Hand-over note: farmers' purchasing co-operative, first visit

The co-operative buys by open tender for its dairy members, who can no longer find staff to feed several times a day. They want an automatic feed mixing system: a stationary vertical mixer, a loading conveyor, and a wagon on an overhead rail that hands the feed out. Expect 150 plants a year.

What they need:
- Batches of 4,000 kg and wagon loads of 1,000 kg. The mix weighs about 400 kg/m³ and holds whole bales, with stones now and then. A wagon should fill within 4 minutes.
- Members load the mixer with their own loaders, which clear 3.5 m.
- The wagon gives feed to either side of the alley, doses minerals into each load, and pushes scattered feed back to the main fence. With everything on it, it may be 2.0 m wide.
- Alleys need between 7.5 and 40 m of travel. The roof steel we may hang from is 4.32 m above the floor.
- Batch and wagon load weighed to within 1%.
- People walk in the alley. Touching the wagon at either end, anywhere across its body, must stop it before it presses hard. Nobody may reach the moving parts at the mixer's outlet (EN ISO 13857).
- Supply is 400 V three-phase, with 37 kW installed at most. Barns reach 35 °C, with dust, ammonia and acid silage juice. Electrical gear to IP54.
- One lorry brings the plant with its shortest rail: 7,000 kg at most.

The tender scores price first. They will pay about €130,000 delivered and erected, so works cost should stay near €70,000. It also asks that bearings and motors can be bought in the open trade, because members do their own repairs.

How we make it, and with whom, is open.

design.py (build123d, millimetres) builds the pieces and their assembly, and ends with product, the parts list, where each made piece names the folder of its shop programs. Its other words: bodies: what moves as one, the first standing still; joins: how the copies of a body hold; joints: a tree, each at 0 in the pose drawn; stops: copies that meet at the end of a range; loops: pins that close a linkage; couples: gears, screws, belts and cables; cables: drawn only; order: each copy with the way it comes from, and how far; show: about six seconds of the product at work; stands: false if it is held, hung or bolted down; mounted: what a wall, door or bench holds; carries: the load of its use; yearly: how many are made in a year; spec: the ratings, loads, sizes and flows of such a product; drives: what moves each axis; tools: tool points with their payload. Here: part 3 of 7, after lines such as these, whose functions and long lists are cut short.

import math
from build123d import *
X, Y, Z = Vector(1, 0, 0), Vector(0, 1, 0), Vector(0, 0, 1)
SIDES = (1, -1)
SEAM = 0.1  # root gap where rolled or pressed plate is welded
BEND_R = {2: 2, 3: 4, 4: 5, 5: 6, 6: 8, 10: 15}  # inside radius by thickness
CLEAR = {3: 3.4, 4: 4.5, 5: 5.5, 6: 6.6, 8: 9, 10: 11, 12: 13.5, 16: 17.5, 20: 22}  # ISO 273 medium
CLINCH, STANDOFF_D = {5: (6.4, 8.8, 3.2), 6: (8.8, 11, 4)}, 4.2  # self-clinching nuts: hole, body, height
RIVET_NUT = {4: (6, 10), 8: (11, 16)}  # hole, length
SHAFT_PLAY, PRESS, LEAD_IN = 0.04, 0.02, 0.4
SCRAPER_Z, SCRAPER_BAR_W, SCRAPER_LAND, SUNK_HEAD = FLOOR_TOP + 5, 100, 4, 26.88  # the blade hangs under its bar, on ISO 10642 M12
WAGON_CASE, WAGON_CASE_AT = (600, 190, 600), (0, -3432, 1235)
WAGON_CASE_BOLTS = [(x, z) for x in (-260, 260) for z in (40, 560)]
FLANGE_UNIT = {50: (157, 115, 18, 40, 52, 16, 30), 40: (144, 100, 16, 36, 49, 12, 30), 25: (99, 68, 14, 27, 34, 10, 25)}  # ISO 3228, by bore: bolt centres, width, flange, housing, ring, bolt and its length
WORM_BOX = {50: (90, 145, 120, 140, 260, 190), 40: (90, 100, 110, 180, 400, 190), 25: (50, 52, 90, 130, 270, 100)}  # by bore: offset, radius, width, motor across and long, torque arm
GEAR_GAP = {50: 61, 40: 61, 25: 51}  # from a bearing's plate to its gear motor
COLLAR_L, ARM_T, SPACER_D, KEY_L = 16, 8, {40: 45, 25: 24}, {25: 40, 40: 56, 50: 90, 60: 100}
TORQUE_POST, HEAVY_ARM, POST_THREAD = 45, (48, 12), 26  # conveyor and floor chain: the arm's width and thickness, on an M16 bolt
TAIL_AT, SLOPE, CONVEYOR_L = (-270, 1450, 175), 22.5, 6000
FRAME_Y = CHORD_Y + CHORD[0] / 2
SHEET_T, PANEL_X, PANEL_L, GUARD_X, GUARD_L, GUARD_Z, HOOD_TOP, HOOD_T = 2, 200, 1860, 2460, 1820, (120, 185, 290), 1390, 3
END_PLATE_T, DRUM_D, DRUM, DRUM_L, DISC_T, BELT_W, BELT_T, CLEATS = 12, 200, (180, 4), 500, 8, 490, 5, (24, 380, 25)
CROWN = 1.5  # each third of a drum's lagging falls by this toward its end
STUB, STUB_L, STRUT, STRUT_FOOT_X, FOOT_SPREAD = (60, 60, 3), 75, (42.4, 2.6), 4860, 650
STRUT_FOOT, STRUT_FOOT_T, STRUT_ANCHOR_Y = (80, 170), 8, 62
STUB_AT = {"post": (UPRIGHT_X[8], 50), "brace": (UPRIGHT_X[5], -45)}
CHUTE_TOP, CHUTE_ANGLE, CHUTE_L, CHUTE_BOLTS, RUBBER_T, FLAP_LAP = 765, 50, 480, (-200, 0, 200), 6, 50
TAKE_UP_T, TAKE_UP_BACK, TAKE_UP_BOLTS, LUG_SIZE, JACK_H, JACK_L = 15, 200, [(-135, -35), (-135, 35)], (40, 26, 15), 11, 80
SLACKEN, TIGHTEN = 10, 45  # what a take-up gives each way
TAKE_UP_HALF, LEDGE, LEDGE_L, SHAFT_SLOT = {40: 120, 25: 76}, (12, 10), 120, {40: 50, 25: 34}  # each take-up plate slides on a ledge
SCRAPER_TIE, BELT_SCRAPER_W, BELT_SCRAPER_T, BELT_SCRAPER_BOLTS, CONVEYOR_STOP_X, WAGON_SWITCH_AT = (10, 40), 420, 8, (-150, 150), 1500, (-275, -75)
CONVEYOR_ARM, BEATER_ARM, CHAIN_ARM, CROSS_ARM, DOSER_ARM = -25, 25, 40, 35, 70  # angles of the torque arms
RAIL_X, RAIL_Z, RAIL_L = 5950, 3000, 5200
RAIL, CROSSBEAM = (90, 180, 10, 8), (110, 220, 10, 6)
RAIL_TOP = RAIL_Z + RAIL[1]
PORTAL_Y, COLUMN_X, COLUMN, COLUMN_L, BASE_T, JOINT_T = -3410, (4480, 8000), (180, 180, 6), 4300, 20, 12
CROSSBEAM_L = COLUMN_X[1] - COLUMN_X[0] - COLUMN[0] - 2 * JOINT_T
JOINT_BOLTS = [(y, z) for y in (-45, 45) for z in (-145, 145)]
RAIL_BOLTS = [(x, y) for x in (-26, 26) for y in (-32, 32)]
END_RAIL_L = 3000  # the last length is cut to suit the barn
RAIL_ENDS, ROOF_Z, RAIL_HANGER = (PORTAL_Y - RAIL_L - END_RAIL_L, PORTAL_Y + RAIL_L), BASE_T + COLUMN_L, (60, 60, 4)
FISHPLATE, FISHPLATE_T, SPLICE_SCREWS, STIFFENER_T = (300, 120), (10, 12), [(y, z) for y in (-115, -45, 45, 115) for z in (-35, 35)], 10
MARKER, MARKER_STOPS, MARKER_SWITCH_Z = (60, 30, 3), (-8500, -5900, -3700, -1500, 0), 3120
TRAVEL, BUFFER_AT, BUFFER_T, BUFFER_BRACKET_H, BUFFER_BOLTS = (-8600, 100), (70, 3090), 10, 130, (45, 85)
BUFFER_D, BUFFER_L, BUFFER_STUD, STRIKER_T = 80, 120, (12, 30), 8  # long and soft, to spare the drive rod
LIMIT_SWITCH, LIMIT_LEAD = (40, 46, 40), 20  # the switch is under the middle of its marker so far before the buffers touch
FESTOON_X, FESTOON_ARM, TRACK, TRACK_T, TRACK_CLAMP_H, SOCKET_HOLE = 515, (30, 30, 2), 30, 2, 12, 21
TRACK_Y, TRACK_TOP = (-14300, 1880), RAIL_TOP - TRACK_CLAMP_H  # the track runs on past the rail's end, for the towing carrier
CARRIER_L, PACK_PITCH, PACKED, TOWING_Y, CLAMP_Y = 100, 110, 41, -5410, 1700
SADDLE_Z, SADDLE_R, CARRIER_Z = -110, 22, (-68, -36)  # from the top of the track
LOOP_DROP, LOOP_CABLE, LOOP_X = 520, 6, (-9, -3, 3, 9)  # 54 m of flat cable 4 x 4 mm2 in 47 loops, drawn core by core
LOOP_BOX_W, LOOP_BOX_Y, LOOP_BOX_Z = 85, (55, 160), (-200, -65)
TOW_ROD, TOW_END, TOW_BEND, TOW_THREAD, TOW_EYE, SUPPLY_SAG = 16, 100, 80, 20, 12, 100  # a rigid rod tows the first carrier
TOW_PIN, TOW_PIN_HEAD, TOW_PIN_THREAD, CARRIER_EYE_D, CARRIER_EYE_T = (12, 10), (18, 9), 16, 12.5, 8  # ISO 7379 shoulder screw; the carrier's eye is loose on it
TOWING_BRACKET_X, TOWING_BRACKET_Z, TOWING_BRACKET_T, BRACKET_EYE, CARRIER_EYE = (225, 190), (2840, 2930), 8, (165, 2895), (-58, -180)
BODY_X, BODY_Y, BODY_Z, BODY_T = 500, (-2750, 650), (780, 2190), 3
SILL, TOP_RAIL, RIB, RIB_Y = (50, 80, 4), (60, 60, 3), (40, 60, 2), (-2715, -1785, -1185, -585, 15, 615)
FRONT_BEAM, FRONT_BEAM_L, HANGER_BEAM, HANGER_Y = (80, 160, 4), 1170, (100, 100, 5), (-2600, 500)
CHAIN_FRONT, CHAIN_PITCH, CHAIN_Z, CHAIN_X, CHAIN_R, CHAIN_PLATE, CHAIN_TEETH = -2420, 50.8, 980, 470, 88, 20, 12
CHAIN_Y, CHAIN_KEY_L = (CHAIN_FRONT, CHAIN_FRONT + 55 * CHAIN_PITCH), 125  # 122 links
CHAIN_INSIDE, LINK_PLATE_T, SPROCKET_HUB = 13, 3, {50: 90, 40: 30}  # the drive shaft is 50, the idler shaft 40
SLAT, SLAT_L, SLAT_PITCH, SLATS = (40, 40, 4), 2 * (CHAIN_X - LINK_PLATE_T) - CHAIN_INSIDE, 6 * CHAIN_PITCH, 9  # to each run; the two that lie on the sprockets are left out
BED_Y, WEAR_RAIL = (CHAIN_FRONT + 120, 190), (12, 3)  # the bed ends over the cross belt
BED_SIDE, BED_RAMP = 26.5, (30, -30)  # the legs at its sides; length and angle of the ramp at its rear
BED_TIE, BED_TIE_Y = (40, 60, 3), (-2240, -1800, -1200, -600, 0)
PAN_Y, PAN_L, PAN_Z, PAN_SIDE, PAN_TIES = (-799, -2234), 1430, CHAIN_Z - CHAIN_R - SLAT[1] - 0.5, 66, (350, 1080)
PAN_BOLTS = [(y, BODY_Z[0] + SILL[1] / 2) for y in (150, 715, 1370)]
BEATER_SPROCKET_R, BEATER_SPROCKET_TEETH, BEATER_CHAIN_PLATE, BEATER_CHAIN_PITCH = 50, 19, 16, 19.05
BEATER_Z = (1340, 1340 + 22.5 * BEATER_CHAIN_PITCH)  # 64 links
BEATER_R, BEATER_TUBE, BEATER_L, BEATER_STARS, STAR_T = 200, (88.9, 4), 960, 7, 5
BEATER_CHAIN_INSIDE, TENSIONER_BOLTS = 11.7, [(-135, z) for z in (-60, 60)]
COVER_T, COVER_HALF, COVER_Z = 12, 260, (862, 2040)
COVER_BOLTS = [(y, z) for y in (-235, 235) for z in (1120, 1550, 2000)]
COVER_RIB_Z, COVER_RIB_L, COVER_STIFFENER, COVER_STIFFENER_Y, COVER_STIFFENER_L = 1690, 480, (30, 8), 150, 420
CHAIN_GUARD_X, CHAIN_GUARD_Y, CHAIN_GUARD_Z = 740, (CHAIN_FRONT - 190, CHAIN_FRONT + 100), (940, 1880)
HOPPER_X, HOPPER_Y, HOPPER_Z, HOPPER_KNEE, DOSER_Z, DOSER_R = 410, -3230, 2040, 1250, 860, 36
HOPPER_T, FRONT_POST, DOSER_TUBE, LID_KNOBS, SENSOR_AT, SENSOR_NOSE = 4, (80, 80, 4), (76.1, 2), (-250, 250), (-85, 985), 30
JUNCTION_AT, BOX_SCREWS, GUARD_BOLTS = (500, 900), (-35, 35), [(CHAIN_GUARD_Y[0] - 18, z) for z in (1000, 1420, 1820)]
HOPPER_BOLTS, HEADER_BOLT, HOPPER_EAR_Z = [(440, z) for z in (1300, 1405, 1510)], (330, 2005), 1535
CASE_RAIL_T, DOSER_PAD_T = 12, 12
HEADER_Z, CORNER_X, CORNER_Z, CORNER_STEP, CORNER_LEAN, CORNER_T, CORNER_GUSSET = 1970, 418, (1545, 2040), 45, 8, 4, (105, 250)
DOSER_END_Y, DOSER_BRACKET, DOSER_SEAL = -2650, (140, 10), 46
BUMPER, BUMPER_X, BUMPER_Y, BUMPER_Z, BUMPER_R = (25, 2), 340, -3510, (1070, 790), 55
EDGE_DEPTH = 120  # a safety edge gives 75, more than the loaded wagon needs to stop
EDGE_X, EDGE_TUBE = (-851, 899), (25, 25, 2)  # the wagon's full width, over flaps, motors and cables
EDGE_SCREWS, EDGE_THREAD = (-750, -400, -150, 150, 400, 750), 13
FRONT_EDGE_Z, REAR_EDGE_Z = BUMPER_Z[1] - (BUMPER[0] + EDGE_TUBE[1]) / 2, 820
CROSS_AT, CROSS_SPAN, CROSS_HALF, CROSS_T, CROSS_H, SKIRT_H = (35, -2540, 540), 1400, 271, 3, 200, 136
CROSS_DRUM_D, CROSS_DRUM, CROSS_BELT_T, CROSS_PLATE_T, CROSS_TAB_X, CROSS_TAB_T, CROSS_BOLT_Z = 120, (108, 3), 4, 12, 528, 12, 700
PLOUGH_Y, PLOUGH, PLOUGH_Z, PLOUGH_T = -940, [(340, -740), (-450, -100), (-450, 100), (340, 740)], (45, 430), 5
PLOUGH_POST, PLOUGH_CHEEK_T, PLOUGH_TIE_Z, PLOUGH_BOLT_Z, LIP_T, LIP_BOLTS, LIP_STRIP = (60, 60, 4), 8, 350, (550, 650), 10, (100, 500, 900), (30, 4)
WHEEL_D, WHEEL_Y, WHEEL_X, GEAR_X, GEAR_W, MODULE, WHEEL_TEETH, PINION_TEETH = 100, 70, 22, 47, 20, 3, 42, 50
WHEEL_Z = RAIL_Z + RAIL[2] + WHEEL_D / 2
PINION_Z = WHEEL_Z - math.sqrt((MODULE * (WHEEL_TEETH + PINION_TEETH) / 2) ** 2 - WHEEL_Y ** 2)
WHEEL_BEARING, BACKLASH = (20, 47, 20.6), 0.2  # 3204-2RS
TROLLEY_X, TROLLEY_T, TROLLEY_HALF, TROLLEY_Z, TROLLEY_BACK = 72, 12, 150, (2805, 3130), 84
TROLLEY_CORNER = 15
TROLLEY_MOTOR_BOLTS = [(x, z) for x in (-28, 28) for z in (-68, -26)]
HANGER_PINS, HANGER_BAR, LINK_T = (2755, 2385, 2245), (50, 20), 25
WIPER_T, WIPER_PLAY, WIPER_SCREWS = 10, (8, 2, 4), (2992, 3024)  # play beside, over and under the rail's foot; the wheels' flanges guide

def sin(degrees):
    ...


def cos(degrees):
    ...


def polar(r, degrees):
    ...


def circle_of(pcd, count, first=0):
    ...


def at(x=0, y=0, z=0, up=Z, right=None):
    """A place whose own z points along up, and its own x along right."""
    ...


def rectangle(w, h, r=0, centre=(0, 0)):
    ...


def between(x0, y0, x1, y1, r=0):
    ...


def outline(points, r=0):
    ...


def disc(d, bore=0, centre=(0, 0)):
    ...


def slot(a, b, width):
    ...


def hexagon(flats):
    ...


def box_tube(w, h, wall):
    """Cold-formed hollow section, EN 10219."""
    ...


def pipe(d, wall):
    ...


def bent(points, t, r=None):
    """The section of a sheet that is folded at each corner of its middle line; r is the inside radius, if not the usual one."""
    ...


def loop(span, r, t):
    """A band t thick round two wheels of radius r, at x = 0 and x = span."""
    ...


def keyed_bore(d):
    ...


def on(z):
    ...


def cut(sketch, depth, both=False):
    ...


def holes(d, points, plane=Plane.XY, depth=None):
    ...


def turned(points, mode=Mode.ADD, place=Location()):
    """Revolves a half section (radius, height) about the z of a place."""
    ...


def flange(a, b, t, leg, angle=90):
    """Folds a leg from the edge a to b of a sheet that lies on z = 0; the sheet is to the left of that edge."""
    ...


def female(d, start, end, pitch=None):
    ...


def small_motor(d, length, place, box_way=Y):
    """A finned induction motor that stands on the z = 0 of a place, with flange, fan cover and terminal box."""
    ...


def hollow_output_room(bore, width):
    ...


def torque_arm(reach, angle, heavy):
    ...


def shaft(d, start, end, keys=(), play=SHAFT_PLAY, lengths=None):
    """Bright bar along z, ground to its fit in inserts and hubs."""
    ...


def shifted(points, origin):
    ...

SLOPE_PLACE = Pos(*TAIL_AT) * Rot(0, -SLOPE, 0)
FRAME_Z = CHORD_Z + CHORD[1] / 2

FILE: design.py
def make_head_plate():
    with BuildPart() as p:
        extrude(outline([(-330, -FRAME_Z), (50, -FRAME_Z), (90, -60), (90, 60), (50, FRAME_Z), (-330, FRAME_Z)], 10), END_PLATE_T / 2, both=True)
        cut(slot((0, 0), (200, 0), SHAFT_SLOT[40]), END_PLATE_T, both=True)
        holes(12, [(0, s * FLANGE_UNIT[40][0] / 2) for s in SIDES])
        holes(4, shifted([(x, 0) for x in BOX_SCREWS], WAGON_SWITCH_AT))
    return p.part


def take_up_plate(bore, front, t, clamp):
    """Carries a flange bearing; +x is the way that it is pushed, and slots take the clamping bolts."""
    centres, bolt = FLANGE_UNIT[bore][0], FLANGE_UNIT[bore][5]
    extrude(between(-TAKE_UP_BACK, -TAKE_UP_HALF[bore], front, TAKE_UP_HALF[bore], bore / 2), t)
    holes(bore + 6, [(0, 0)])
    holes(bolt, [(s * centres / 2, 0) for s in SIDES])
    for x, y in TAKE_UP_BOLTS:
        cut(slot((x - TIGHTEN, y), (x + SLACKEN, y), CLEAR[clamp]), t)


def make_take_up_plate():
    with BuildPart() as p:
        take_up_plate(40, 130, TAKE_UP_T, 12)
    return p.part


def jack_lug():
    with BuildPart() as p:
        extrude(between(-LUG_SIZE[0] / 2, 0, LUG_SIZE[0] / 2, LUG_SIZE[1]), LUG_SIZE[2])
        holes(10, [(0, JACK_H)])
    return p.part


def make_take_up_lug():
    return jack_lug()


def ledge():
    with BuildPart() as p:
        extrude(rectangle(*LEDGE), LEDGE_L / 2, both=True)
    return p.part


def make_take_up_ledge():
    return ledge()


def make_strut_stub():
    with BuildPart() as p:
        extrude(box_tube(*STUB), STUB_L)
    return p.part

def make_strut_foot():
    with BuildPart() as p:
        extrude(rectangle(*STRUT_FOOT, 10), STRUT_FOOT_T)
        holes(CLEAR[12], [(0, s * STRUT_ANCHOR_Y) for s in SIDES])  # for M12 floor anchors
    return p.part


def strut_foot(side):
    """The middle of the stub that a post and a brace meet on, in the mixer's frame."""
    return Pos(STRUT_FOOT_X, TAIL_AT[1] + side * FOOT_SPREAD, STRUT_FOOT_T + STUB[1] / 2)


def strut_ends(kind, side):
    """The faces of the two stubs that a strut stands between, in the mixer's frame."""
    x, z = STUB_AT[kind]
    face = at(0, 0, STUB[1] / 2) if kind == "post" else at(-STUB[0] / 2, 0, 0, -X)
    return strut_foot(side) * face, SLOPE_PLACE * at(x, side * (FRAME_Y + 38), z - STUB[1] / 2, -Z)


def strut_place(kind, side):
    foot, head = (end.position for end in strut_ends(kind, side))
    return Plane(foot, z_dir=head - foot, x_dir=Y.cross(head - foot)).location


def strut(kind, side):
    foot, head = (strut_place(kind, side).inverse() * end for end in strut_ends(kind, side))
    with BuildPart() as p:
        extrude(on(-50) * pipe(*STRUT), head.position.Z + 100)
        for end in (foot, head):
            split(bisect_by=Plane(end), keep=Keep.TOP)
    return p.part


def make_near_post():
    return strut("post", -1)


def make_far_post():
    return strut("post", 1)


def make_near_brace():
    return strut("brace", -1)


def make_far_brace():
    return strut("brace", 1)


POST_TIE, POST_TIE_AT = (40, 8), 0.83


def make_post_tie():
    with BuildPart() as p:
        extrude(rectangle(*POST_TIE), FOOT_SPREAD + (FRAME_Y + 38 - FOOT_SPREAD) * POST_TIE_AT + 20, both=True)
    return p.part


def make_drum_shell():
    with BuildPart() as p:
        extrude(pipe(*DRUM), DRUM_L / 2, both=True)
    return p.part


def lagging(d, shell):
    """Crowned rubber, which grips the wet belt and keeps it in the middle."""
    r, bore, half = d / 2, (shell[0] + SEAM) / 2, DRUM_L / 2
    with BuildPart() as p:
        turned([(bore, -half), (r - CROWN, -half), (r, -half / 3), (r, half / 3), (r - CROWN, half), (bore, half)])
    return p.part


def end_disc(shell, bore):
    with BuildPart() as p:
        extrude(disc(shell[0] - 2 * shell[1] - SEAM, bore + SEAM), DISC_T / 2, both=True)
    return p.part


def make_drum_disc():
    return end_disc(DRUM, 40)


PLATE_Y = FRAME_Y + END_PLATE_T
HEAD_GEAR_Y = PLATE_Y + GEAR_GAP[40]
HEAD_KEYS = (HEAD_GEAR_Y + WORM_BOX[40][2] / 2,)


def make_head_shaft():
    return shaft(40, -PLATE_Y - 55, HEAD_GEAR_Y + WORM_BOX[40][2] + COLLAR_L + 2, HEAD_KEYS)


def make_tail_shaft():
    return shaft(40, -PLATE_Y - TAKE_UP_T - 55, PLATE_Y + TAKE_UP_T + 55)


def make_conveyor_belt():
    count, width, high = CLEATS
    r = DRUM_D / 2
    with BuildPart() as p:
        extrude(loop(CONVEYOR_L, r, BELT_T), BELT_W / 2, both=True)
        with BuildSketch(), Locations((CONVEYOR_L / 2, 0)), GridLocations(2 * CONVEYOR_L / count, 2 * (r + BELT_T) + high, count // 2, 2):
            Rectangle(10, high)
        extrude(amount=width / 2, both=True)
    return p.part


def torque_spacer(bore, length):
    with BuildPart() as p:
        extrude(disc(SPACER_D[bore]), length)
        chamfer(p.edges().filter_by(GeomType.CIRCLE), 0.5)
        Hole(CLEAR[10] / 2)
    return p.part


def make_torque_post():
    with BuildPart() as p:
        extrude(disc(TORQUE_POST), GEAR_GAP[40])
        holes(16, [(0, 0)], on(GEAR_GAP[40]), POST_THREAD)
    return p.part


# ======================================================================== Portal, rail and festoon

CROSSBEAM_Z = RAIL_TOP + CROSSBEAM[1] / 2
CROSSBEAM_X = sum(COLUMN_X) / 2


def make_column():
    with BuildPart() as p:
        extrude(box_tube(*COLUMN), COLUMN_L)
        holes(CLEAR[16], shifted(JOINT_BOLTS, (0, CROSSBEAM_Z - BASE_T)), Plane.YZ)
    return p.part


def make_column_plate():
    with BuildPart() as p:
        extrude(rectangle(310, 310, 15), BASE_T)
        holes(CLEAR[20], circle_of(340, 4, 45))  # for M20 anchors
        holes(60, [(0, 0)])  # drains the zinc
    return p.part


def make_joint_plate():
    with BuildPart() as p:
        extrude(rectangle(150, 370, 8), JOINT_T)
        holes(CLEAR[16], JOINT_BOLTS)
    return p.part


def flange_bar(section):
    return section[0], section[2]


def web_bar(section):
    return section[3], section[1] - 2 * section[2]


def make_crossbeam_flange():
    with BuildPart() as p:
        extrude(rectangle(*flange_bar(CROSSBEAM)), CROSSBEAM_L / 2, both=True)
    return p.part


def make_drilled_crossbeam_flange():
    with BuildPart() as p:
        add(make_crossbeam_flange())
        holes(CLEAR[12], [(y, RAIL_X - CROSSBEAM_X + x) for x, y in RAIL_BOLTS], Plane.XZ)
    return p.part


def make_crossbeam_web():
    with BuildPart() as p:
        extrude(rectangle(*web_bar(CROSSBEAM)), CROSSBEAM_L / 2, both=True)
    return p.part


def make_crossbeam_stiffener():
    """Ties the flange that the rail hangs on to the web and the upper flange."""
    web, x, y = CROSSBEAM[3] / 2, CROSSBEAM[0] / 2, web_bar(CROSSBEAM)[1] / 2
    with BuildPart() as p:
        extrude(outline([(web, 10 - y), (web + 10, -y), (x, -y), (x, y), (web + 10, y), (web, y - 10)]), STIFFENER_T / 2, both=True)
    return p.part


def make_rail_flange():
    with BuildPart() as p:
        extrude(rectangle(*flange_bar(RAIL)), RAIL_L)
    return p.part


def make_drilled_rail_flange():
    with BuildPart() as p:
        add(make_rail_flange())
        holes(CLEAR[12], [(x, y) for x, y in RAIL_BOLTS if y > 0], Plane.XZ)
    return p.part


BUFFER_Y = [y + end + s * (TROLLEY_HALF + STRIKER_T + BUFFER_L) for y, end, s in zip(HANGER_Y, TRAVEL, (-1, 1))]  # the faces of the buffers' brackets
LIMIT_STOPS = (TRAVEL[0] + LIMIT_LEAD, TRAVEL[1] - LIMIT_LEAD)


def rail_web(length, buffer):
    """Drilled for a splice at each end, and for a buffer so far along it."""
    with BuildPart() as p:
        extrude(rectangle(*web_bar(RAIL)), length)
        holes(CLEAR[12], [(0, buffer + y) for y in BUFFER_BOLTS], Plane.YZ)
        holes(CLEAR[12], [(z, y % length) for y, z in SPLICE_SCREWS], Plane.YZ)
    return p.part


def make_rail_web():
    return rail_web(RAIL_L, BUFFER_Y[1] - PORTAL_Y)


def make_end_rail_web():
    return rail_web(END_RAIL_L, PORTAL_Y - RAIL_L - BUFFER_Y[0])


def make_end_rail_flange():
    with BuildPart() as p:
        extrude(rectangle(*flange_bar(RAIL)), END_RAIL_L)
    return p.part


def make_fishplate():
    """Lines up two rails and carries the load across; the heads lie flush, clear of the wheels."""
    with BuildPart() as p:
        extrude(rectangle(*FISHPLATE, 6), FISHPLATE_T[0])
        with Locations(on(FISHPLATE_T[0])), Locations(*SPLICE_SCREWS):
            CounterSinkHole(CLEAR[12] / 2, SUNK_HEAD / 2, counter_sink_angle=90)
    return p.part


def make_tapped_fishplate():
    with BuildPart() as p:
        extrude(rectangle(*FISHPLATE, 6), FISHPLATE_T[1])
        holes(12, SPLICE_SCREWS)
    return p.part


def make_rail_hanger():
    """Hangs the rail from the barn's roof."""
    with BuildPart() as p:
        extrude(box_tube(*RAIL_HANGER), ROOF_Z - JOINT_T - RAIL_TOP)
        holes(CLEAR[12], [(0, 20)], Plane.XZ)  # drains the zinc
    return p.part


def make_roof_plate():
    with BuildPart() as p:
        extrude(rectangle(90, 200, 8), -JOINT_T)
        holes(CLEAR[16], [(0, s * 72) for s in SIDES])  # for M16 bolts
        holes(25, [(0, 0)])  # drains the zinc
    return p.part


def make_rail_marker():
    """On the rail's right it resets the wagon's count, and the outermost ones stop it; on the left it trips the end limit switch.
    It hangs 30 below all other steel over the switch."""
    with BuildPart() as p:
        extrude(box_tube(*MARKER), 80)
    return p.part


def make_buffer_bracket():
    t = BUFFER_T / 2
    with BuildPart() as p:
        extrude(bent([(RAIL[3] / 2 + t, -112), (RAIL[3] / 2 + t, -t), (BUFFER_AT[0] + BUFFER_D / 2 + 2, -t)], BUFFER_T), BUFFER_BRACKET_H / 2, both=True)
        holes(CLEAR[12], [(-y, 0) for y in BUFFER_BOLTS], Plane.YZ)
        holes(CLEAR[BUFFER_STUD[0]], [(BUFFER_AT[0], 0)], Plane.XZ)
    return p.part


def make_rail_buffer():
    (d, stud), r = BUFFER_STUD, BUFFER_D / 2
    with BuildPart() as p:
        turned([(0, -stud), (d / 2 - 1, -stud), (d / 2, 1 - stud), (d / 2, 0), (r, 0), (r, BUFFER_L - 8), (r - 5, BUFFER_L), (0, BUFFER_L)])
    return p.part


def make_festoon_arm():
    with BuildPart() as p:
        extrude(on(-RAIL[0] / 2) * box_tube(*FESTOON_ARM), FESTOON_X + RAIL[0] / 2 + 60)
        holes(CLEAR[8], [(0, FESTOON_X)], Plane.XZ)
        holes(SOCKET_HOLE, [(0, FESTOON_X)], Plane.XZ.offset(-FESTOON_ARM[1] / 2), 5)
    return p.part


def runner(y):
    """The rollers in the track, and their neck."""
    extrude(on(TRACK_T - TRACK) * rectangle(TRACK - 4.4, 70, centre=(0, y)), 14)
    extrude(on(TRACK_T - TRACK) * rectangle(7.6, 70, centre=(0, y)), CARRIER_Z[0] + TRACK)


def loop_box(side):
    """The terminal box beside a saddle, in which the festoon's cables end."""
    near, far = (side * y for y in LOOP_BOX_Y)
    runner((near + far) / 2)
    extrude(on(CARRIER_Z[0]) * between(-12, 0, 12, far), CARRIER_Z[1] - CARRIER_Z[0])
    extrude(Plane.YZ * between(near, LOOP_BOX_Z[0], far, LOOP_BOX_Z[1], 8), LOOP_BOX_W / 2, both=True)


def make_festoon_track():
    """Roll-formed C-track with its end clamp; its lengths and their joint clamps are drawn as one"""
    half = [(TRACK / 2, 0), (TRACK / 2, -TRACK), (4, -TRACK), (4, TRACK_T - TRACK), (TRACK / 2 - TRACK_T, TRACK_T - TRACK), (TRACK / 2 - TRACK_T, -TRACK_T)]
    with BuildPart() as end:
        add(make_festoon_carrier())
        loop_box(1)
    with BuildPart() as p:
        extrude(Plane.XZ.offset(-TRACK_Y[0]) * outline(half + [(-x, z) for x, z in half[::-1]]), TRACK_Y[0] - TRACK_Y[1])
        add(Pos(0, CLAMP_Y) * end.part)
    return p.part


def make_festoon_clamp():
    x = TRACK / 2 + 3
    with BuildPart() as p:
        extrude(Plane.XZ * between(-x, -TRACK - 3, x, TRACK_CLAMP_H), FESTOON_ARM[0] / 2, both=True)
        for half, low in ((TRACK / 2, -TRACK), (7, -2 * TRACK)):
            cut(Plane.XZ * between(-half, low, half, 0), FESTOON_ARM[0], both=True)
        holes(8, [(0, 0)])
    return p.part


def make_festoon_carrier():
    """Its body ends just short of the next one's in the pack, and the cables lie over the saddle under it."""
    half = LOOP_X[-1] + LOOP_CABLE / 2 + 4
    with BuildPart() as p:
        runner(0)
        extrude(on(CARRIER_Z[0]) * rectangle(2 * half + 10, CARRIER_L), CARRIER_Z[1] - CARRIER_Z[0])
        extrude(Plane.XZ * between(-half - 5, CARRIER_Z[0], half + 5, SADDLE_Z), 14, both=True)
        cut(Plane.XZ * between(-half, SADDLE_Z + SADDLE_R + LOOP_CABLE + 3, half, SADDLE_Z), 14, both=True)
        extrude(Plane.YZ * disc(2 * SADDLE_R, centre=(0, SADDLE_Z)), half + 5, both=True)
    return p.part


def make_festoon_towing_carrier():
    x, z = CARRIER_EYE
    with BuildPart() as p:
        add(make_festoon_carrier())
        loop_box(-1)
        extrude(Plane.XZ.offset(sum(LOOP_BOX_Y) / 2) * slot((x, z), (x + 25, z), 30), CARRIER_EYE_T / 2, both=True)
        holes(CARRIER_EYE_D, [CARRIER_EYE], Plane.XZ)
    return p.part


TOW_ENDS = (Vector(BRACKET_EYE[0], HANGER_Y[0] - TROLLEY_HALF, BRACKET_EYE[1]),
            Vector(FESTOON_X + CARRIER_EYE[0], TOWING_Y - (sum(LOOP_BOX_Y) - TOW_PIN[1]) / 2, TRACK_TOP + CARRIER_EYE[1]))
TOW_PATH = [TOW_ENDS[0], TOW_ENDS[0] - Y * TOW_END, TOW_ENDS[1] + Y * TOW_END, TOW_ENDS[1]]


def make_tow_rod():
    """Pushes and pulls the towing carrier at one distance from the trolley, so that the supply cable between them stays high above the wagon."""
    with BuildPart() as p:
        with BuildLine() as path:
            FilletPolyline(*TOW_PATH, radius=TOW_BEND)
        sweep(at(*TOW_ENDS[0], -Y) * disc(TOW_ROD), path.line)
        for end, way in zip(TOW_ENDS, (Y, -Y)):
            holes(10, [(0, 0)], Plane(at(*end, way)), TOW_THREAD)
    return p.part


def make_tow_pin():
    (d, length), (head, high) = TOW_PIN, TOW_PIN_HEAD
    with BuildPart() as p:
        turned([(0, length + high), (head / 2, length + high), (head / 2, length), (d / 2, length), (d / 2, 0), (5, 0), (5, -TOW_PIN_THREAD), (0, -TOW_PIN_THREAD)])
        cut(on(length + high) * hexagon(6), -5)
    return p.part


# ======================================================================== Wagon: body

SKIN_X = BODY_X + BODY_T
FRONT_Y = BODY_Y[0] - BODY_T
FACE_Y = FRONT_Y - FRONT_BEAM[0]
SILL_TOP, RAIL_UNDER = BODY_Z[0] + SILL[1], BODY_Z[1] - TOP_RAIL[1]
COVER_X = SKIN_X + COVER_T
BED_Z = CHAIN_Z + CHAIN_R - 0.5
SILL_BOLTS = [(front + y, z) for front in PAN_Y for y, z in PAN_BOLTS]


def make_wagon_side():
    """Beaters and chain shafts go in through its windows"""
    front, r = CHAIN_Y[0], CHAIN_R + 26
    with BuildPart() as p:
        extrude(between(BODY_Y[0], BODY_Z[0], BODY_Y[1], BODY_Z[1]), BODY_T / 2, both=True)
        cut(slot((front, BEATER_Z[0]), (front, BEATER_Z[1]), 2 * BEATER_R + 14), BODY_T, both=True)
        holes(2 * r, [(y, CHAIN_Z) for y in CHAIN_Y])
        holes(CLEAR[10], shifted(COVER_BOLTS, (front, 0)))
        holes(RIVET_NUT[8][0], SILL_BOLTS)
        holes(CLEAR[12], shifted(TAKE_UP_BOLTS, (CHAIN_Y[1], CHAIN_Z)))
        holes(CLEAR[8], [(CHAIN_Y[1] - TAKE_UP_BACK - SLACKEN - LUG_SIZE[2] / 2, CHAIN_Z)])  # places the take-up's lug, and takes a plug weld
    return p.part


def end_wall():
    extrude(between(-SKIN_X, BODY_Z[0], SKIN_X, BODY_Z[1]), BODY_T)


def make_wagon_rear_wall():
    with BuildPart() as p:
        end_wall()
        holes(CLEAR[5], [(x, REAR_EDGE_Z) for x in EDGE_SCREWS[1:-1]])
    return p.part


def make_wagon_front_wall():
    with BuildPart() as p:
        end_wall()
        holes(DOSER_TUBE[0] + SEAM, [(0, DOSER_Z)])
    return p.part


WAGON_L = BODY_Y[1] - BODY_Y[0] + 2 * BODY_T


def make_wagon_sill():
    with BuildPart() as p:
        extrude(box_tube(*SILL), WAGON_L)
        holes(CLEAR[16], [(0, y - FRONT_Y) for y, _ in SILL_BOLTS], Plane.YZ.offset(SILL[0] / 2), 2 * SILL[2])  # room for the side's rivet nuts
    return p.part


def make_top_rail():
    with BuildPart() as p:
        extrude(box_tube(*TOP_RAIL), WAGON_L)
    return p.part


def make_cross_rail():
    with BuildPart() as p:
        extrude(box_tube(*TOP_RAIL), SKIN_X + TOP_RAIL[0], both=True)
    return p.part


def make_wagon_rib():
    with BuildPart() as p:
        extrude(box_tube(*RIB), RAIL_UNDER - SILL_TOP)
    return p.part


def front_channel(low, top, half):
    """Folded from plate; its two flanges stand on the front wall."""
    t = FRONT_BEAM[2]
    low, top, y = low + t / 2, top - t / 2, FACE_Y + t / 2
    extrude(Plane.YZ * bent([(FRONT_Y, low), (y, low), (y, top), (FRONT_Y, top)], t), half, both=True)


POST_FOOT, RIB_FACE = BODY_Z[0] + FRONT_BEAM[1], SKIN_X + RIB[0]
HEADER_BOLTS = [(s * HEADER_BOLT[0], HEADER_BOLT[1]) for s in SIDES]


def make_front_beam():
    with BuildPart() as p:
        front_channel(BODY_Z[0], POST_FOOT, FRONT_BEAM_L / 2)
        holes(DOSER_TUBE[0] + SEAM, [(0, DOSER_Z)], Plane.XZ.offset(-FACE_Y))
        holes(4, [(JUNCTION_AT[0] + x, JUNCTION_AT[1]) for x in BOX_SCREWS], Plane.XZ.offset(-FACE_Y))
    return p.part


def make_front_header():
    with BuildPart() as p:
        front_channel(HEADER_Z, BODY_Z[1], RIB_FACE)
        holes(RIVET_NUT[8][0], HEADER_BOLTS, Plane.XZ.offset(-FACE_Y))
    return p.part


def make_front_post():
    with BuildPart() as p:
        extrude(box_tube(*FRONT_POST), HEADER_Z - POST_FOOT)
        holes(RIVET_NUT[8][0], [(0, z - POST_FOOT) for _, z in HOPPER_BOLTS], Plane.XZ.offset(FRONT_POST[1] / 2), 10)
    return p.part


STEP_Y = FACE_Y - CORNER_STEP
NOSE_Y = STEP_Y - (CORNER_Z[1] - CORNER_Z[0]) * sin(CORNER_LEAN) / cos(CORNER_LEAN)
GUSSET_Y = NOSE_Y - BODY_T / 2 + (BEND_R[BODY_T] + BODY_T / 2) * ((1 + sin(CORNER_LEAN)) / cos(CORNER_LEAN) - 1)  # on the crest of the panel's upper bend


def make_corner_panel():
    """Steps out from the post and leans forward, so that it boxes in the joint of post and header."""
    low, top = CORNER_Z
    with BuildPart() as p:
        extrude(Plane.YZ * bent([(FACE_Y, low), (STEP_Y, low), (NOSE_Y, top), (FACE_Y, top)], BODY_T), (RIB_FACE - CORNER_X) / 2, both=True)
    return p.part


def make_corner_cheek():
    """Closes the end of the header and of the corner panel, and ties both to the first rib."""
    (low, top), front, back = CORNER_Z, GUSSET_Y - CORNER_T, RIB_Y[0] + 15
    with BuildPart() as p:
        extrude(outline([(back, low - 5), (back, RAIL_UNDER), (FRONT_Y, RAIL_UNDER), (FRONT_Y, BODY_Z[1]), (FACE_Y, BODY_Z[1]), (FACE_Y, top + 5), (front, top + 5),
                         (front, top - CORNER_GUSSET[1]), (STEP_Y - 5, low - 5)]), CORNER_T / 2, both=True)
    return p.part


def make_corner_gusset():
    wide, high = CORNER_GUSSET
    with BuildPart() as p:
        extrude(outline([(0, 0), (-wide, 0), (-wide, -12), (-8, -high), (0, -high)]), CORNER_T / 2, both=True)
    return p.part


def make_hanger_beam():
    with BuildPart() as p:
        extrude(box_tube(*HANGER_BEAM), BODY_X, both=True)
    return p.part


def make_hanger_lug():
    high = HANGER_PINS[2] - BODY_Z[1]
    with BuildPart() as p:
        extrude(outline([(-40, 0), (40, 0), (28, high + 32), (-28, high + 32)], 5), HANGER_BAR[1] / 2, both=True)
        holes(20.5, [(0, high)])
    return p.part


def make_wagon_bed():
    """Its rear edge is turned down, so that the slats ride up on to it."""
    x, (front, back), z = BODY_X - BODY_T - BEND_R[BODY_T], BED_Y, BED_Z - BODY_T
    with BuildPart() as p:
        extrude(on(z) * between(-x, front, x, back), BODY_T)
        flange((x, front, z), (x, back, z), BODY_T, BED_SIDE, -90)
        flange((-x, back, z), (-x, front, z), BODY_T, BED_SIDE, -90)
        flange((x - 6, back, z), (6 - x, back, z), BODY_T, *BED_RAMP)
    return p.part


def make_wear_rail():
    """Guides a floor chain between its side plates."""
    with BuildPart() as p:
        extrude(rectangle(*WEAR_RAIL), BED_Y[1] - BED_Y[0])
    return p.part


def make_bed_tie():
    with BuildPart() as p:
        extrude(box_tube(*BED_TIE), BODY_X - 8, both=True)
    return p.part


def make_belly_pan():
    """Carries the floor chain's return run and shuts it off from below; its front edge is turned down for the slats."""
    x = BODY_X - SHEET_T - BEND_R[SHEET_T]
    with BuildPart() as p:
        extrude(between(-x, 0, x, PAN_L), SHEET_T)
        flange((x, 0), (x, PAN_L), SHEET_T, PAN_SIDE - 4, -90)
        flange((-x, PAN_L), (-x, 0), SHEET_T, PAN_SIDE - 4, -90)
        flange((6 - x, 0), (x - 6, 0), SHEET_T, 35, -45)
        holes(CLEAR[8], [(y, z - PAN_Z + SHEET_T) for y, z in PAN_BOLTS], Plane.YZ)
    return p.part


APRON_L, APRON_FOOT = 777, (BED_Y[1] - 90, BED_Z + 62)
APRON_BOLTS = [(x - LIP_BOLTS[1], FLAP_LAP / 2) for x in LIP_BOLTS]


def make_rear_apron():
    with BuildPart() as p:
        extrude(between(-BODY_X, 0, BODY_X, APRON_L), BODY_T)
        holes(RIVET_NUT[8][0], APRON_BOLTS)
    return p.part


def make_apron_flap():
    """Lies on the bed between the chains and holds the feed back; the slats lift it."""
    half = [(SLAT_L / 2 - 4, -89), (SLAT_L / 2 - 4, -58), (BODY_X - 3, -58), (BODY_X - 3, FLAP_LAP)]
    with BuildPart() as p:
        extrude(outline(half + [(-x, y) for x, y in half[::-1]]), RUBBER_T)
        holes(CLEAR[8], APRON_BOLTS)
    return p.part


def make_conveyor_tab():
    with BuildPart() as p:
        extrude(between(-20, -28, 20, BODY_Z[0] - CROSS_BOLT_Z), CROSS_TAB_T)
        holes(10, [(0, 0)])
    return p.part


def make_marker_bracket():
    with BuildPart() as p:
        extrude(outline([(-70, 25), (-20, -46), (68, -46), (68, 25)], 6), 6)
    return p.part


def make_marker_rod():
    """Stands out at the front corner and shows how wide the wagon is."""
    with BuildPart() as p:
        extrude(disc(16), 310)
    return p.part


COVER_SHAFTS = {CHAIN_Z: 50, BEATER_Z[0]: 40, BEATER_Z[1]: 40}


def make_bearing_cover():
    with BuildPart() as p:
        extrude(between(-COVER_HALF, COVER_Z[0], COVER_HALF, COVER_Z[1], 20), COVER_T / 2, both=True)
        for z, bore in COVER_SHAFTS.items():
            holes(bore + 6, [(0, z)])
            holes(FLANGE_UNIT[bore][5], [(s * FLANGE_UNIT[bore][0] / 2, z) for s in SIDES])
        holes(10, shifted([polar(WORM_BOX[40][5], -BEATER_ARM)], (0, BEATER_Z[0])))
        holes(8, shifted(GUARD_BOLTS, (-CHAIN_Y[0], 0)) + shifted(TENSIONER_BOLTS, (0, sum(BEATER_Z) / 2)))
        holes(CLEAR[10], COVER_BOLTS)
    return p.part


def make_cover_rib():
    with BuildPart() as p:
        extrude(box_tube(*RIB), COVER_RIB_L / 2, both=True)
    return p.part


def make_cover_stiffener():
    with BuildPart() as p:
        extrude(rectangle(*COVER_STIFFENER), COVER_STIFFENER_L)
    return p.part


def make_chain_guard():
    foot, face, (front, back) = -COVER_X - BODY_T / 2, BODY_T / 2 - CHAIN_GUARD_X, CHAIN_GUARD_Y
    with BuildPart() as p:
        extrude(on(CHAIN_GUARD_Z[0]) * bent([(foot, front - 32), (foot, front), (face, front), (face, back)], BODY_T), CHAIN_GUARD_Z[1] - CHAIN_GUARD_Z[0])
        holes(CLEAR[8], GUARD_BOLTS, Plane.YZ.offset(foot), 5)
    return p.part


def make_chain_case():
    """Closes the chain guard above, below and behind; the beaters' gear motor fills its notch"""
    front, back, low, top = CHAIN_GUARD_Y[0] + 6, CHAIN_GUARD_Y[1] - 4, BEATER_Z[0] - 190, CHAIN_GUARD_Z[1] - SHEET_T / 2
    offset, r, width = WORM_BOX[40][:3]
    with BuildPart() as p:
        extrude(Plane.YZ.offset(-COVER_X) * bent([(front, low), (back, low), (back, top), (front, top)], SHEET_T), COVER_X + BODY_T + 1 - CHAIN_GUARD_X)
        cut(Plane.XZ.offset(-back) * between(3 - BEATER_GEAR_X, BEATER_Z[0] - r - 3, -CHAIN_GUARD_X, BEATER_Z[0] + offset + 0.36 * width + 3), SHEET_T, both=True)
    return p.part


# ======================================================================== Wagon: floor chain and beaters

def sprocket(teeth, shoulder, tip, tooth_w, half, hub, bore=40):
    """The chain's side plates ride on its shoulders; the hub takes a key and a grub screw."""
    with BuildPart() as p:
        extrude(disc(2 * shoulder), half, both=True)
        extrude(disc(bore + 26), hub)
        with BuildSketch(), PolarLocations(shoulder - 1, teeth):
            wide = 1.9 * shoulder / teeth
            Polygon((0, -wide), (tip - shoulder + 1, -0.25 * wide), (tip - shoulder + 1, 0.25 * wide), (0, wide), align=None)
        extrude(amount=tooth_w / 2, both=True)
        cut(keyed_bore(bore), hub, both=True)
        holes(6, [(0, hub - 6)], Plane.XZ.offset(-bore / 2 - 13), 15)
    return p.part


def floor_sprocket(bore):
    return sprocket(CHAIN_TEETH, CHAIN_R, CHAIN_R + 17, 11, 11, SPROCKET_HUB[bore], bore)


def sprocket_thread(bore, hub):
    return [female(6, (0, bore / 2 + 13, hub - 6), (0, bore / 2, hub - 6))]


def chain(span, r, plate, inside, pitch):
    """Two rows of side plates, with the rollers of the straight runs between them."""
    count = int((span - 2 * r) // pitch)
    with BuildPart() as p:
        for z in (inside / 2, -inside / 2 - LINK_PLATE_T):
            extrude(on(z) * loop(span, r, plate), LINK_PLATE_T)
        with BuildSketch(), Locations((span / 2, 0)), GridLocations(pitch, 2 * r + plate, count, 2):
            Circle(0.35 * plate)
        extrude(amount=inside / 2, both=True)
    return p.part


def make_slat():
    w, h, t = SLAT
    with BuildPart() as p:
        extrude(outline([(0, 0), (w, 0), (w, t), (t, t), (t, h), (0, h)]), SLAT_L / 2, both=True)
    return p.part


CHAIN_GEAR_X, BEATER_CHAIN_X = COVER_X + GEAR_GAP[50], COVER_X + 64
BEATER_GEAR_X = BEATER_CHAIN_X + 27
OUTPUT_L = WORM_BOX[40][2] + COLLAR_L + 2
IDLER_KEYS = [s * (CHAIN_X - 10) for s in SIDES]
CHAIN_KEYS, CHAIN_KEY_LENGTHS = (*(s * (CHAIN_X - 40) for s in SIDES), CHAIN_GEAR_X + CHAIN_KEY_L / 2 + 4), (KEY_L[50], KEY_L[50], CHAIN_KEY_L)
UPPER_BEATER_KEYS = (BEATER_CHAIN_X + 18,)
LOWER_BEATER_KEYS = (*UPPER_BEATER_KEYS, BEATER_GEAR_X + 80)


def make_chain_drive_shaft():
    return shaft(50, -COVER_X - 58, CHAIN_GEAR_X + WORM_BOX[50][2] + COLLAR_L + 2, CHAIN_KEYS, lengths=CHAIN_KEY_LENGTHS)


def make_chain_idler_shaft():
    return shaft(40, -SKIN_X - TAKE_UP_T - 55, SKIN_X + TAKE_UP_T + 55, IDLER_KEYS)


def make_lower_beater_shaft():
    return shaft(40, -COVER_X - 55, BEATER_GEAR_X + OUTPUT_L, LOWER_BEATER_KEYS)


def make_upper_beater_shaft():
    return shaft(40, -COVER_X - 55, BEATER_CHAIN_X + 55, UPPER_BEATER_KEYS)


def make_beater_tube():
    with BuildPart() as p:
        extrude(pipe(*BEATER_TUBE), BEATER_L / 2, both=True)
    return p.part


def make_beater_disc():
    return end_disc(BEATER_TUBE, 40)


def make_beater_star():
    """Four raked tines, each with a second tooth."""
    tine = [(0.42, 0), (1, 14), (0.98, 19), (0.76, 27), (0.8, 39), (0.42, 55)]
    with BuildPart() as p:
        extrude(outline([polar(f * BEATER_R, a + 90 * k) for k in range(4) for f, a in tine], 3), STAR_T / 2, both=True)
        Hole((BEATER_TUBE[0] + SEAM) / 2)
    return p.part


def make_long_torque_spacer():
    return torque_spacer(40, BEATER_GEAR_X - COVER_X)

def make_chain_gear_motor():
    _, r, width, motor, length, reach = WORM_BOX[50]
    with BuildPart() as p:
        turned([(0, 0), (r, 0), (r, 14), (r - 13, 16), (r - 13, width - 16), (r, width - 14), (r, width), (0, width)])
        extrude(between(60, -85, r + 10, 5, 8), width)
        small_motor(motor, length, at(r + 10, -40, width / 2 + 10, X), X)
        torque_arm(reach, CHAIN_ARM, True)
        hollow_output_room(50, width)
    return p.part


def make_chain_tensioner():
    """Stands on the cover; x runs toward the chain's slack strand. Its sprung shoe bears on the side plates and guides them by a rib."""
    chain_z, strand = BEATER_CHAIN_X - COVER_X, -BEATER_SPROCKET_R - BEATER_CHAIN_PLATE
    with BuildPart() as p:
        extrude(between(-172, -75, -98, 75, 8), 8)
        extrude(between(-172, -42, -98, 42, 6), chain_z + 18)
        extrude(on(chain_z) * outline([(strand - 12, -60), (strand, -25), (strand, 25), (strand - 12, 60), (-99, 60), (-99, -60)], 6), 12, both=True)
        extrude(on(chain_z) * outline([(strand - 2, -28), (strand + 2, -18), (strand + 2, 18), (strand - 2, 28)]), BEATER_CHAIN_INSIDE / 2, both=True)
        holes(CLEAR[8], TENSIONER_BOLTS)
    return p.part


# ======================================================================== Wagon: mineral hopper and bumper

TROUGH_R, HOPPER_WALL_X = DOSER_R + SHEET_T / 2, HOPPER_X - SHEET_T / 2
TROUGH_ANGLE = math.degrees(math.atan2(HOPPER_KNEE - DOSER_Z, HOPPER_WALL_X) - math.acos(TROUGH_R / math.hypot(HOPPER_KNEE - DOSER_Z, HOPPER_WALL_X)))
HOPPER_L = FACE_Y - HOPPER_Y - 2 * HOPPER_T
DOSER_GEAR_Y = HOPPER_Y - DOSER_PAD_T - GEAR_GAP[25]
SENSOR_PLACE = at(SENSOR_AT[0], HOPPER_Y, SENSOR_AT[1], -Y, Vector(-cos(47), 0, sin(47)))
LID_KNOB_Y = FACE_Y - 26


def make_hopper_side():
    """One half of the hopper, rolled at its foot to half of the doser's trough."""
    with BuildPart() as p:
        with BuildSketch():
            with BuildLine():
                trough = CenterArc((0, DOSER_Z), TROUGH_R, -89.95, 89.95 + TROUGH_ANGLE)
                FilletPolyline(trough @ 1, (HOPPER_WALL_X, HOPPER_KNEE), (HOPPER_WALL_X, HOPPER_Z), radius=BEND_R[SHEET_T] + SHEET_T / 2)
            trace(line_width=SHEET_T)
        extrude(amount=HOPPER_L / 2, both=True)
    return p.part


def hopper_end(foot, shoulder):
    """With two ears for the bumper."""
    ear = BUMPER_Z[0] - 35
    half = [foot, (BUMPER_X - 35, 1126), (BUMPER_X - 35, ear), (BUMPER_X + 35, ear), (BUMPER_X + 35, 1202), *shoulder]
    return outline(half + [(-x, z) for x, z in half[::-1]])


def make_hopper_front():
    x = HOPPER_X + 5
    with BuildPart() as p:
        extrude(hopper_end((22, DOSER_Z - 44), [(x, HOPPER_KNEE - 4), (x, HOPPER_Z)]), HOPPER_T)
        holes(30, [(0, DOSER_Z)])
        holes(SENSOR_NOSE + 0.5, [SENSOR_AT])
        holes(BUMPER[0] + SEAM, [(s * BUMPER_X, BUMPER_Z[0]) for s in SIDES])
        holes(4, [(spot.X, spot.Z) for spot in ((SENSOR_PLACE * Pos(x, 0)).position for x in BOX_SCREWS)])
    return p.part


def make_hopper_back():
    x, top = HOPPER_BOLTS[0][0] + 22, HOPPER_Z - HOPPER_T - BEND_R[HOPPER_T]
    with BuildPart() as p:
        extrude(hopper_end((30, DOSER_Z - 48), [(x, HOPPER_KNEE + 20), (x, HOPPER_EAR_Z), (HOPPER_X + 3, HOPPER_EAR_Z), (HOPPER_X + 3, top)]), HOPPER_T)
        flange((HOPPER_X - 10, top), (10 - HOPPER_X, top), HOPPER_T, 32)
        holes(2 * DOSER_R, [(0, DOSER_Z)])
        holes(CLEAR[8], [(s * x, z) for x, z in HOPPER_BOLTS for s in SIDES] + HEADER_BOLTS)
        holes(CLINCH[6][0], [(x, FACE_Y - LID_KNOB_Y) for x in LID_KNOBS], Plane.XZ.offset(-HOPPER_Z), 5)
    return p.part


def make_hopper_lid():
    """Runs on as a visor over the cabinet."""
    z = HOPPER_Z + SHEET_T / 2
    with BuildPart() as p:
        extrude(Plane.YZ * bent([(FACE_Y - 2, z), (-3420, z), (-3520, 1895)], SHEET_T), HOPPER_X + 5, both=True)
        holes(CLEAR[6], [(x, LID_KNOB_Y) for x in LID_KNOBS], on(z), 5)
    return p.part


def make_lid_knob():
    with BuildPart() as p:
        turned([(0, -12), (3, -12), (3, 0), (7, 0), (7, 10), (15, 13), (15, 20), (0, 21)])
        holes(9, circle_of(34, 5))
    return p.part


def make_cabinet_rail():
    with BuildPart() as p:
        extrude(between(-20, 15, 20, WAGON_CASE[2] - 15, 4), CASE_RAIL_T)
        holes(8, [(0, z) for x, z in WAGON_CASE_BOLTS if x > 0])
    return p.part


def make_doser_pad():
    up, left = polar(WORM_BOX[25][5], DOSER_ARM)
    with BuildPart() as p:
        extrude(outline([(-45, -42), (45, -42), (75, -10), (75, 55), (-115, 55), (-115, 10)], 8), DOSER_PAD_T)
        holes(DOSER_SEAL, [(0, 0)])
        holes(10, [(-left, up), *((s * FLANGE_UNIT[25][0] / 2, 0) for s in SIDES)])
    return p.part


def make_doser_seal():
    """Lies between the hopper's wall and the bearing's housing, and grips the shaft."""
    with BuildPart() as p:
        extrude(disc(DOSER_SEAL, 24.6), DOSER_PAD_T)
    return p.part


def make_doser_bracket():
    """Roofs the doser's outlet and carries its second bearing."""
    width, t = DOSER_BRACKET
    y, z = DOSER_END_Y - t / 2, POST_FOOT - t / 2
    with BuildPart() as p:
        extrude(Plane.YZ * bent([(BODY_Y[0], z), (y, z), (y, DOSER_Z - 40)], t), width / 2, both=True)
        holes(31, [(0, DOSER_Z)], Plane.XZ.offset(-y), t)
        holes(10, [(s * FLANGE_UNIT[25][0] / 2, DOSER_Z) for s in SIDES], Plane.XZ.offset(-y), t)
    return p.part


def make_doser_tube():
    with BuildPart() as p:
        extrude(pipe(*DOSER_TUBE), 135)
    return p.part


DOSER_KEYS, SPIRAL_TURNS, SPIRAL_PITCH = (-DOSER_GEAR_Y + WORM_BOX[25][2] / 2,), 8, 60


def make_doser_shaft():
    return shaft(25, -DOSER_END_Y - 42, WORM_BOX[25][2] + COLLAR_L + 2 - DOSER_GEAR_Y, DOSER_KEYS)


def make_dosing_spiral():
    with BuildPart() as p:
        for k in range(SPIRAL_TURNS):
            add(Solid.sweep((Plane.XZ * between(12.6, k * SPIRAL_PITCH, 31, k * SPIRAL_PITCH + 3)).face(), Wire([Edge.make_helix(SPIRAL_PITCH, SPIRAL_PITCH, 22, (0, 0, k * SPIRAL_PITCH))]), is_frenet=True))
    return p.part


def make_short_torque_spacer():
    return torque_spacer(25, GEAR_GAP[25])


def small_box(w, h, d, nose=0):
    """A moulded box with two ears for its screws."""
    with BuildPart() as p:
        extrude(slot((BOX_SCREWS[0], 0), (BOX_SCREWS[1], 0), 14), 4)
        extrude(between(-w / 2, -22, w / 2, h - 22, 6), d)
        if nose:
            extrude(disc(nose), -HOPPER_T - 8)
        holes(CLEAR[4], [(x, 0) for x in BOX_SCREWS])
    return p.part


BUMPER_PATH = [(s * BUMPER_X, y, z) for s in SIDES for y, z in ((FACE_Y - HOPPER_T, BUMPER_Z[0]), (BUMPER_Y, BUMPER_Z[0]), (BUMPER_Y, BUMPER_Z[1]))[::s]]


def make_bumper_bar():
    with BuildPart() as p:
        with BuildLine() as path:
            FilletPolyline(*BUMPER_PATH, radius=BUMPER_R)
        sweep(at(*BUMPER_PATH[0], -Y) * pipe(*BUMPER), path.line)
    return p.part


def make_edge_carrier():
    """Holds a safety edge out beyond the body, to the wagon's full width."""
    with BuildPart() as p:
        extrude(on(EDGE_X[0]) * box_tube(*EDGE_TUBE), EDGE_X[1] - EDGE_X[0])
        holes(CLEAR[5], [(0, x) for x in EDGE_SCREWS], Plane.YZ)
    return p.part


def make_safety_edge():
    with BuildPart() as p:
        extrude(on(EDGE_X[0]) * outline([(0, -18), (EDGE_DEPTH - 8, -12), (EDGE_DEPTH, 0), (EDGE_DEPTH - 8, 12), (0, 18)]), EDGE_X[1] - EDGE_X[0])
        holes(5, [(0, x) for x in EDGE_SCREWS], Plane.YZ, EDGE_THREAD)
    return p.part


# ======================================================================== Wagon: cross conveyor and plough

CROSS_FACE = CROSS_HALF + CROSS_T
CROSS_GEAR_Y = CROSS_FACE + CROSS_PLATE_T + GEAR_GAP[25]
CROSS_KEYS = (CROSS_GEAR_Y + WORM_BOX[25][2] / 2,)
FLAP_L, FLAP_TOP, FLAP_ANGLE = 225, (CROSS_SPAN / 2 - 15, CROSS_H / 2 + SKIRT_H - 10), 38


def channel(length, flanged, high):
    """A web with a flange above and below, which stand out toward +z."""
    y = high / 2 - CROSS_T - BEND_R[CROSS_T]
    extrude(rectangle(length, 2 * y), CROSS_T)
    for s in SIDES:
        flange((s * flanged / 2, s * y), (-s * flanged / 2, s * y), CROSS_T, 23)


def make_cross_beam():
    end = CROSS_SPAN / 2
    with BuildPart() as p:
        channel(CROSS_SPAN + 130, CROSS_SPAN - 100, CROSS_H)
        for s in SIDES:
            cut(slot((s * (end - 12), 0), (s * (end + 100), 0), SHAFT_SLOT[25]), CROSS_T)
            holes(CLEAR[10], [(s * (end + x), z) for x, z in TAKE_UP_BOLTS])
    return p.part


def make_cross_skirt():
    z = CROSS_BOLT_Z - CROSS_AT[2] - (CROSS_H + SKIRT_H) / 2
    with BuildPart() as p:
        channel(CROSS_SPAN + 70, CROSS_SPAN + 70, SKIRT_H)
        holes(CLEAR[10], [(s * CROSS_TAB_X + shift * CROSS_AT[0], z) for s in SIDES for shift in SIDES])
    return p.part


def make_cross_bed():
    y, z = CROSS_HALF - CROSS_T / 2, CROSS_DRUM_D / 2 - 0.5 - CROSS_T / 2
    with BuildPart() as p:
        extrude(Plane.YZ * bent([(-y, z - 35), (-y, z), (y, z), (y, z - 35)], CROSS_T), CROSS_SPAN / 2 - 190, both=True)
    return p.part


def make_discharge_flap():
    with BuildPart() as p:
        extrude(between(0, -CROSS_HALF, FLAP_L, CROSS_HALF, 3), CROSS_T)
    return p.part


def make_cross_take_up_lug():
    return jack_lug()


def make_cross_take_up_ledge():
    return ledge()


def make_cross_take_up_plate():
    x, y = polar(WORM_BOX[25][5], CROSS_ARM)
    with BuildPart() as p:
        take_up_plate(25, 68, CROSS_PLATE_T, 10)
        holes(10, [(-x, -y)])
    return p.part


def make_cross_drum_shell():
    with BuildPart() as p:
        extrude(pipe(*CROSS_DRUM), DRUM_L / 2, both=True)
    return p.part


def make_cross_drum_disc():
    return end_disc(CROSS_DRUM, 25)


CROSS_SHAFT_END = CROSS_FACE + CROSS_PLATE_T + 42


def make_cross_drive_shaft():
    return shaft(25, -CROSS_SHAFT_END, CROSS_GEAR_Y + WORM_BOX[25][2] + COLLAR_L + 2, CROSS_KEYS)


def make_cross_idler_shaft():
    return shaft(25, -CROSS_SHAFT_END, CROSS_SHAFT_END)


def make_cross_belt():
    with BuildPart() as p:
        extrude(loop(CROSS_SPAN, CROSS_DRUM_D / 2, CROSS_BELT_T), BELT_W / 2, both=True)
    return p.part


PLOUGH_POST_X, LIP_Z = 50, 72


def on_wing(side):
    """A place on the outer face of a wing, at the height of the lip's bolts: x runs from the nose to the tip."""
    nose, tip = (Vector(x, side * y) for x, y in PLOUGH[2:])
    way = (tip - nose).normalized()
    return at(nose.X, nose.Y, LIP_Z, Z.cross(way) * side, way) * Pos(0, 0, PLOUGH_T / 2)


def make_plough_blade():
    with BuildPart() as p:
        extrude(on(PLOUGH_Z[0]) * bent(PLOUGH, PLOUGH_T), PLOUGH_Z[1] - PLOUGH_Z[0])
        for s in SIDES:
            holes(CLEAR[8], [(x, 0) for x in LIP_BOLTS], Plane(on_wing(s)), 10)
    return p.part


def make_plough_lip():
    with BuildPart() as p:
        extrude(between(10, 15 - LIP_Z, 1015, 22), LIP_T / 2, both=True)
        holes(CLEAR[8], [(x, 0) for x in LIP_BOLTS])
    return p.part


def make_lip_strip():
    """Clamps the rubber along its length"""
    with BuildPart() as p:
        extrude(on(LIP_BOLTS[0] - 80) * rectangle(*LIP_STRIP), LIP_BOLTS[-1] - LIP_BOLTS[0] + 160)
        holes(CLEAR[8], [(0, z) for z in LIP_BOLTS], Plane.XZ)
    return p.part


PLOUGH_TIE_PLACE = at(PLOUGH_POST_X, 0, PLOUGH_TIE_Z, Y)


def make_plough_tie():
    with BuildPart() as p:
        extrude(box_tube(*PLOUGH_POST), PLOUGH[3][1], both=True)
        for s in SIDES:
            split(bisect_by=Plane(PLOUGH_TIE_PLACE.inverse() * on_wing(s) * Pos(0, 0, -PLOUGH_T)), keep=Keep.BOTTOM)
    return p.part


PLOUGH_POST_Z = PLOUGH_TIE_Z + PLOUGH_POST[1] / 2


def make_plough_post():
    with BuildPart() as p:
        extrude(box_tube(*PLOUGH_POST), 300)
        holes(CLEAR[12], [(0, z - PLOUGH_POST_Z) for z in PLOUGH_BOLT_Z], Plane.XZ)
    return p.part


def make_plough_cheek():
    low = PLOUGH_BOLT_Z[0] - 30
    with BuildPart() as p:
        extrude(outline([(-35, low), (35, low), (90, BODY_Z[0] - 5), (-90, BODY_Z[0] - 5)], 6), PLOUGH_CHEEK_T / 2, both=True)
        holes(CLEAR[12], [(0, z) for z in PLOUGH_BOLT_Z])
    return p.part


# ======================================================================== Trolleys and hangers

TROLLEY_FLOOR_T, TREAD_W, WHEEL_SEAT, WHEEL_BORE = 15, GEAR_X - WHEEL_X, WHEEL_BEARING[1] - PRESS, 41
AXLE_SEAT, AXLE_D, AXLE_THREAD, AXLE_HOLE = WHEEL_BEARING[0] + PRESS / 2, 27, 26, 16.03
SEAT_DEPTH, AXLE_COLLAR, AXLE_END = 23, TROLLEY_X - WHEEL_X, TROLLEY_X - WHEEL_X + TROLLEY_T + 23
PINION_SHAFT_HALF, PINION_KEY_L, PINION_BORE = GEAR_X + GEAR_W + 2, 125, 25 - SHAFT_PLAY - 2 * PRESS
SEAT_FLOOR, SEAT_RELIEF, QUENCH_R = SEAT_DEPTH - WHEEL_BEARING[2], 48, 0.6
AXLE_SOCKET, SOCKET_DRILL = (8, 7), (8.2, 12)  # across and deep


def make_trolley_plate():
    low, top = TROLLEY_Z
    with BuildPart() as p:
        extrude(between(-TROLLEY_HALF, low, TROLLEY_HALF, top, TROLLEY_CORNER), TROLLEY_T / 2, both=True)
        holes(AXLE_HOLE, [(s * WHEEL_Y, WHEEL_Z) for s in SIDES])
        holes(4, [(y, MARKER_SWITCH_Z) for y in BOX_SCREWS])
        for s in SIDES:
            holes(5, [(z, 0) for z in WIPER_SCREWS], Plane.YZ.offset(s * TROLLEY_HALF), 13)
    return p.part


def make_striker_plate():
    """Welded across the end of a trolley plate, so that the buffer is pressed over its whole face."""
    with BuildPart() as p:
        extrude(rectangle(BUFFER_D, BUFFER_D, 8), STRIKER_T)
    return p.part


def make_trolley_floor():
    with BuildPart() as p:
        extrude(between(-TROLLEY_X, TROLLEY_CORNER - TROLLEY_HALF, TROLLEY_X, TROLLEY_BACK + TROLLEY_T), TROLLEY_FLOOR_T)
    return p.part


def make_trolley_back():
    with BuildPart() as p:
        extrude(between(-TROLLEY_X, TROLLEY_Z[0] + TROLLEY_FLOOR_T - PINION_Z, TROLLEY_X, 40), TROLLEY_T)
        holes(CLEAR[8], TROLLEY_MOTOR_BOLTS)
    return p.part
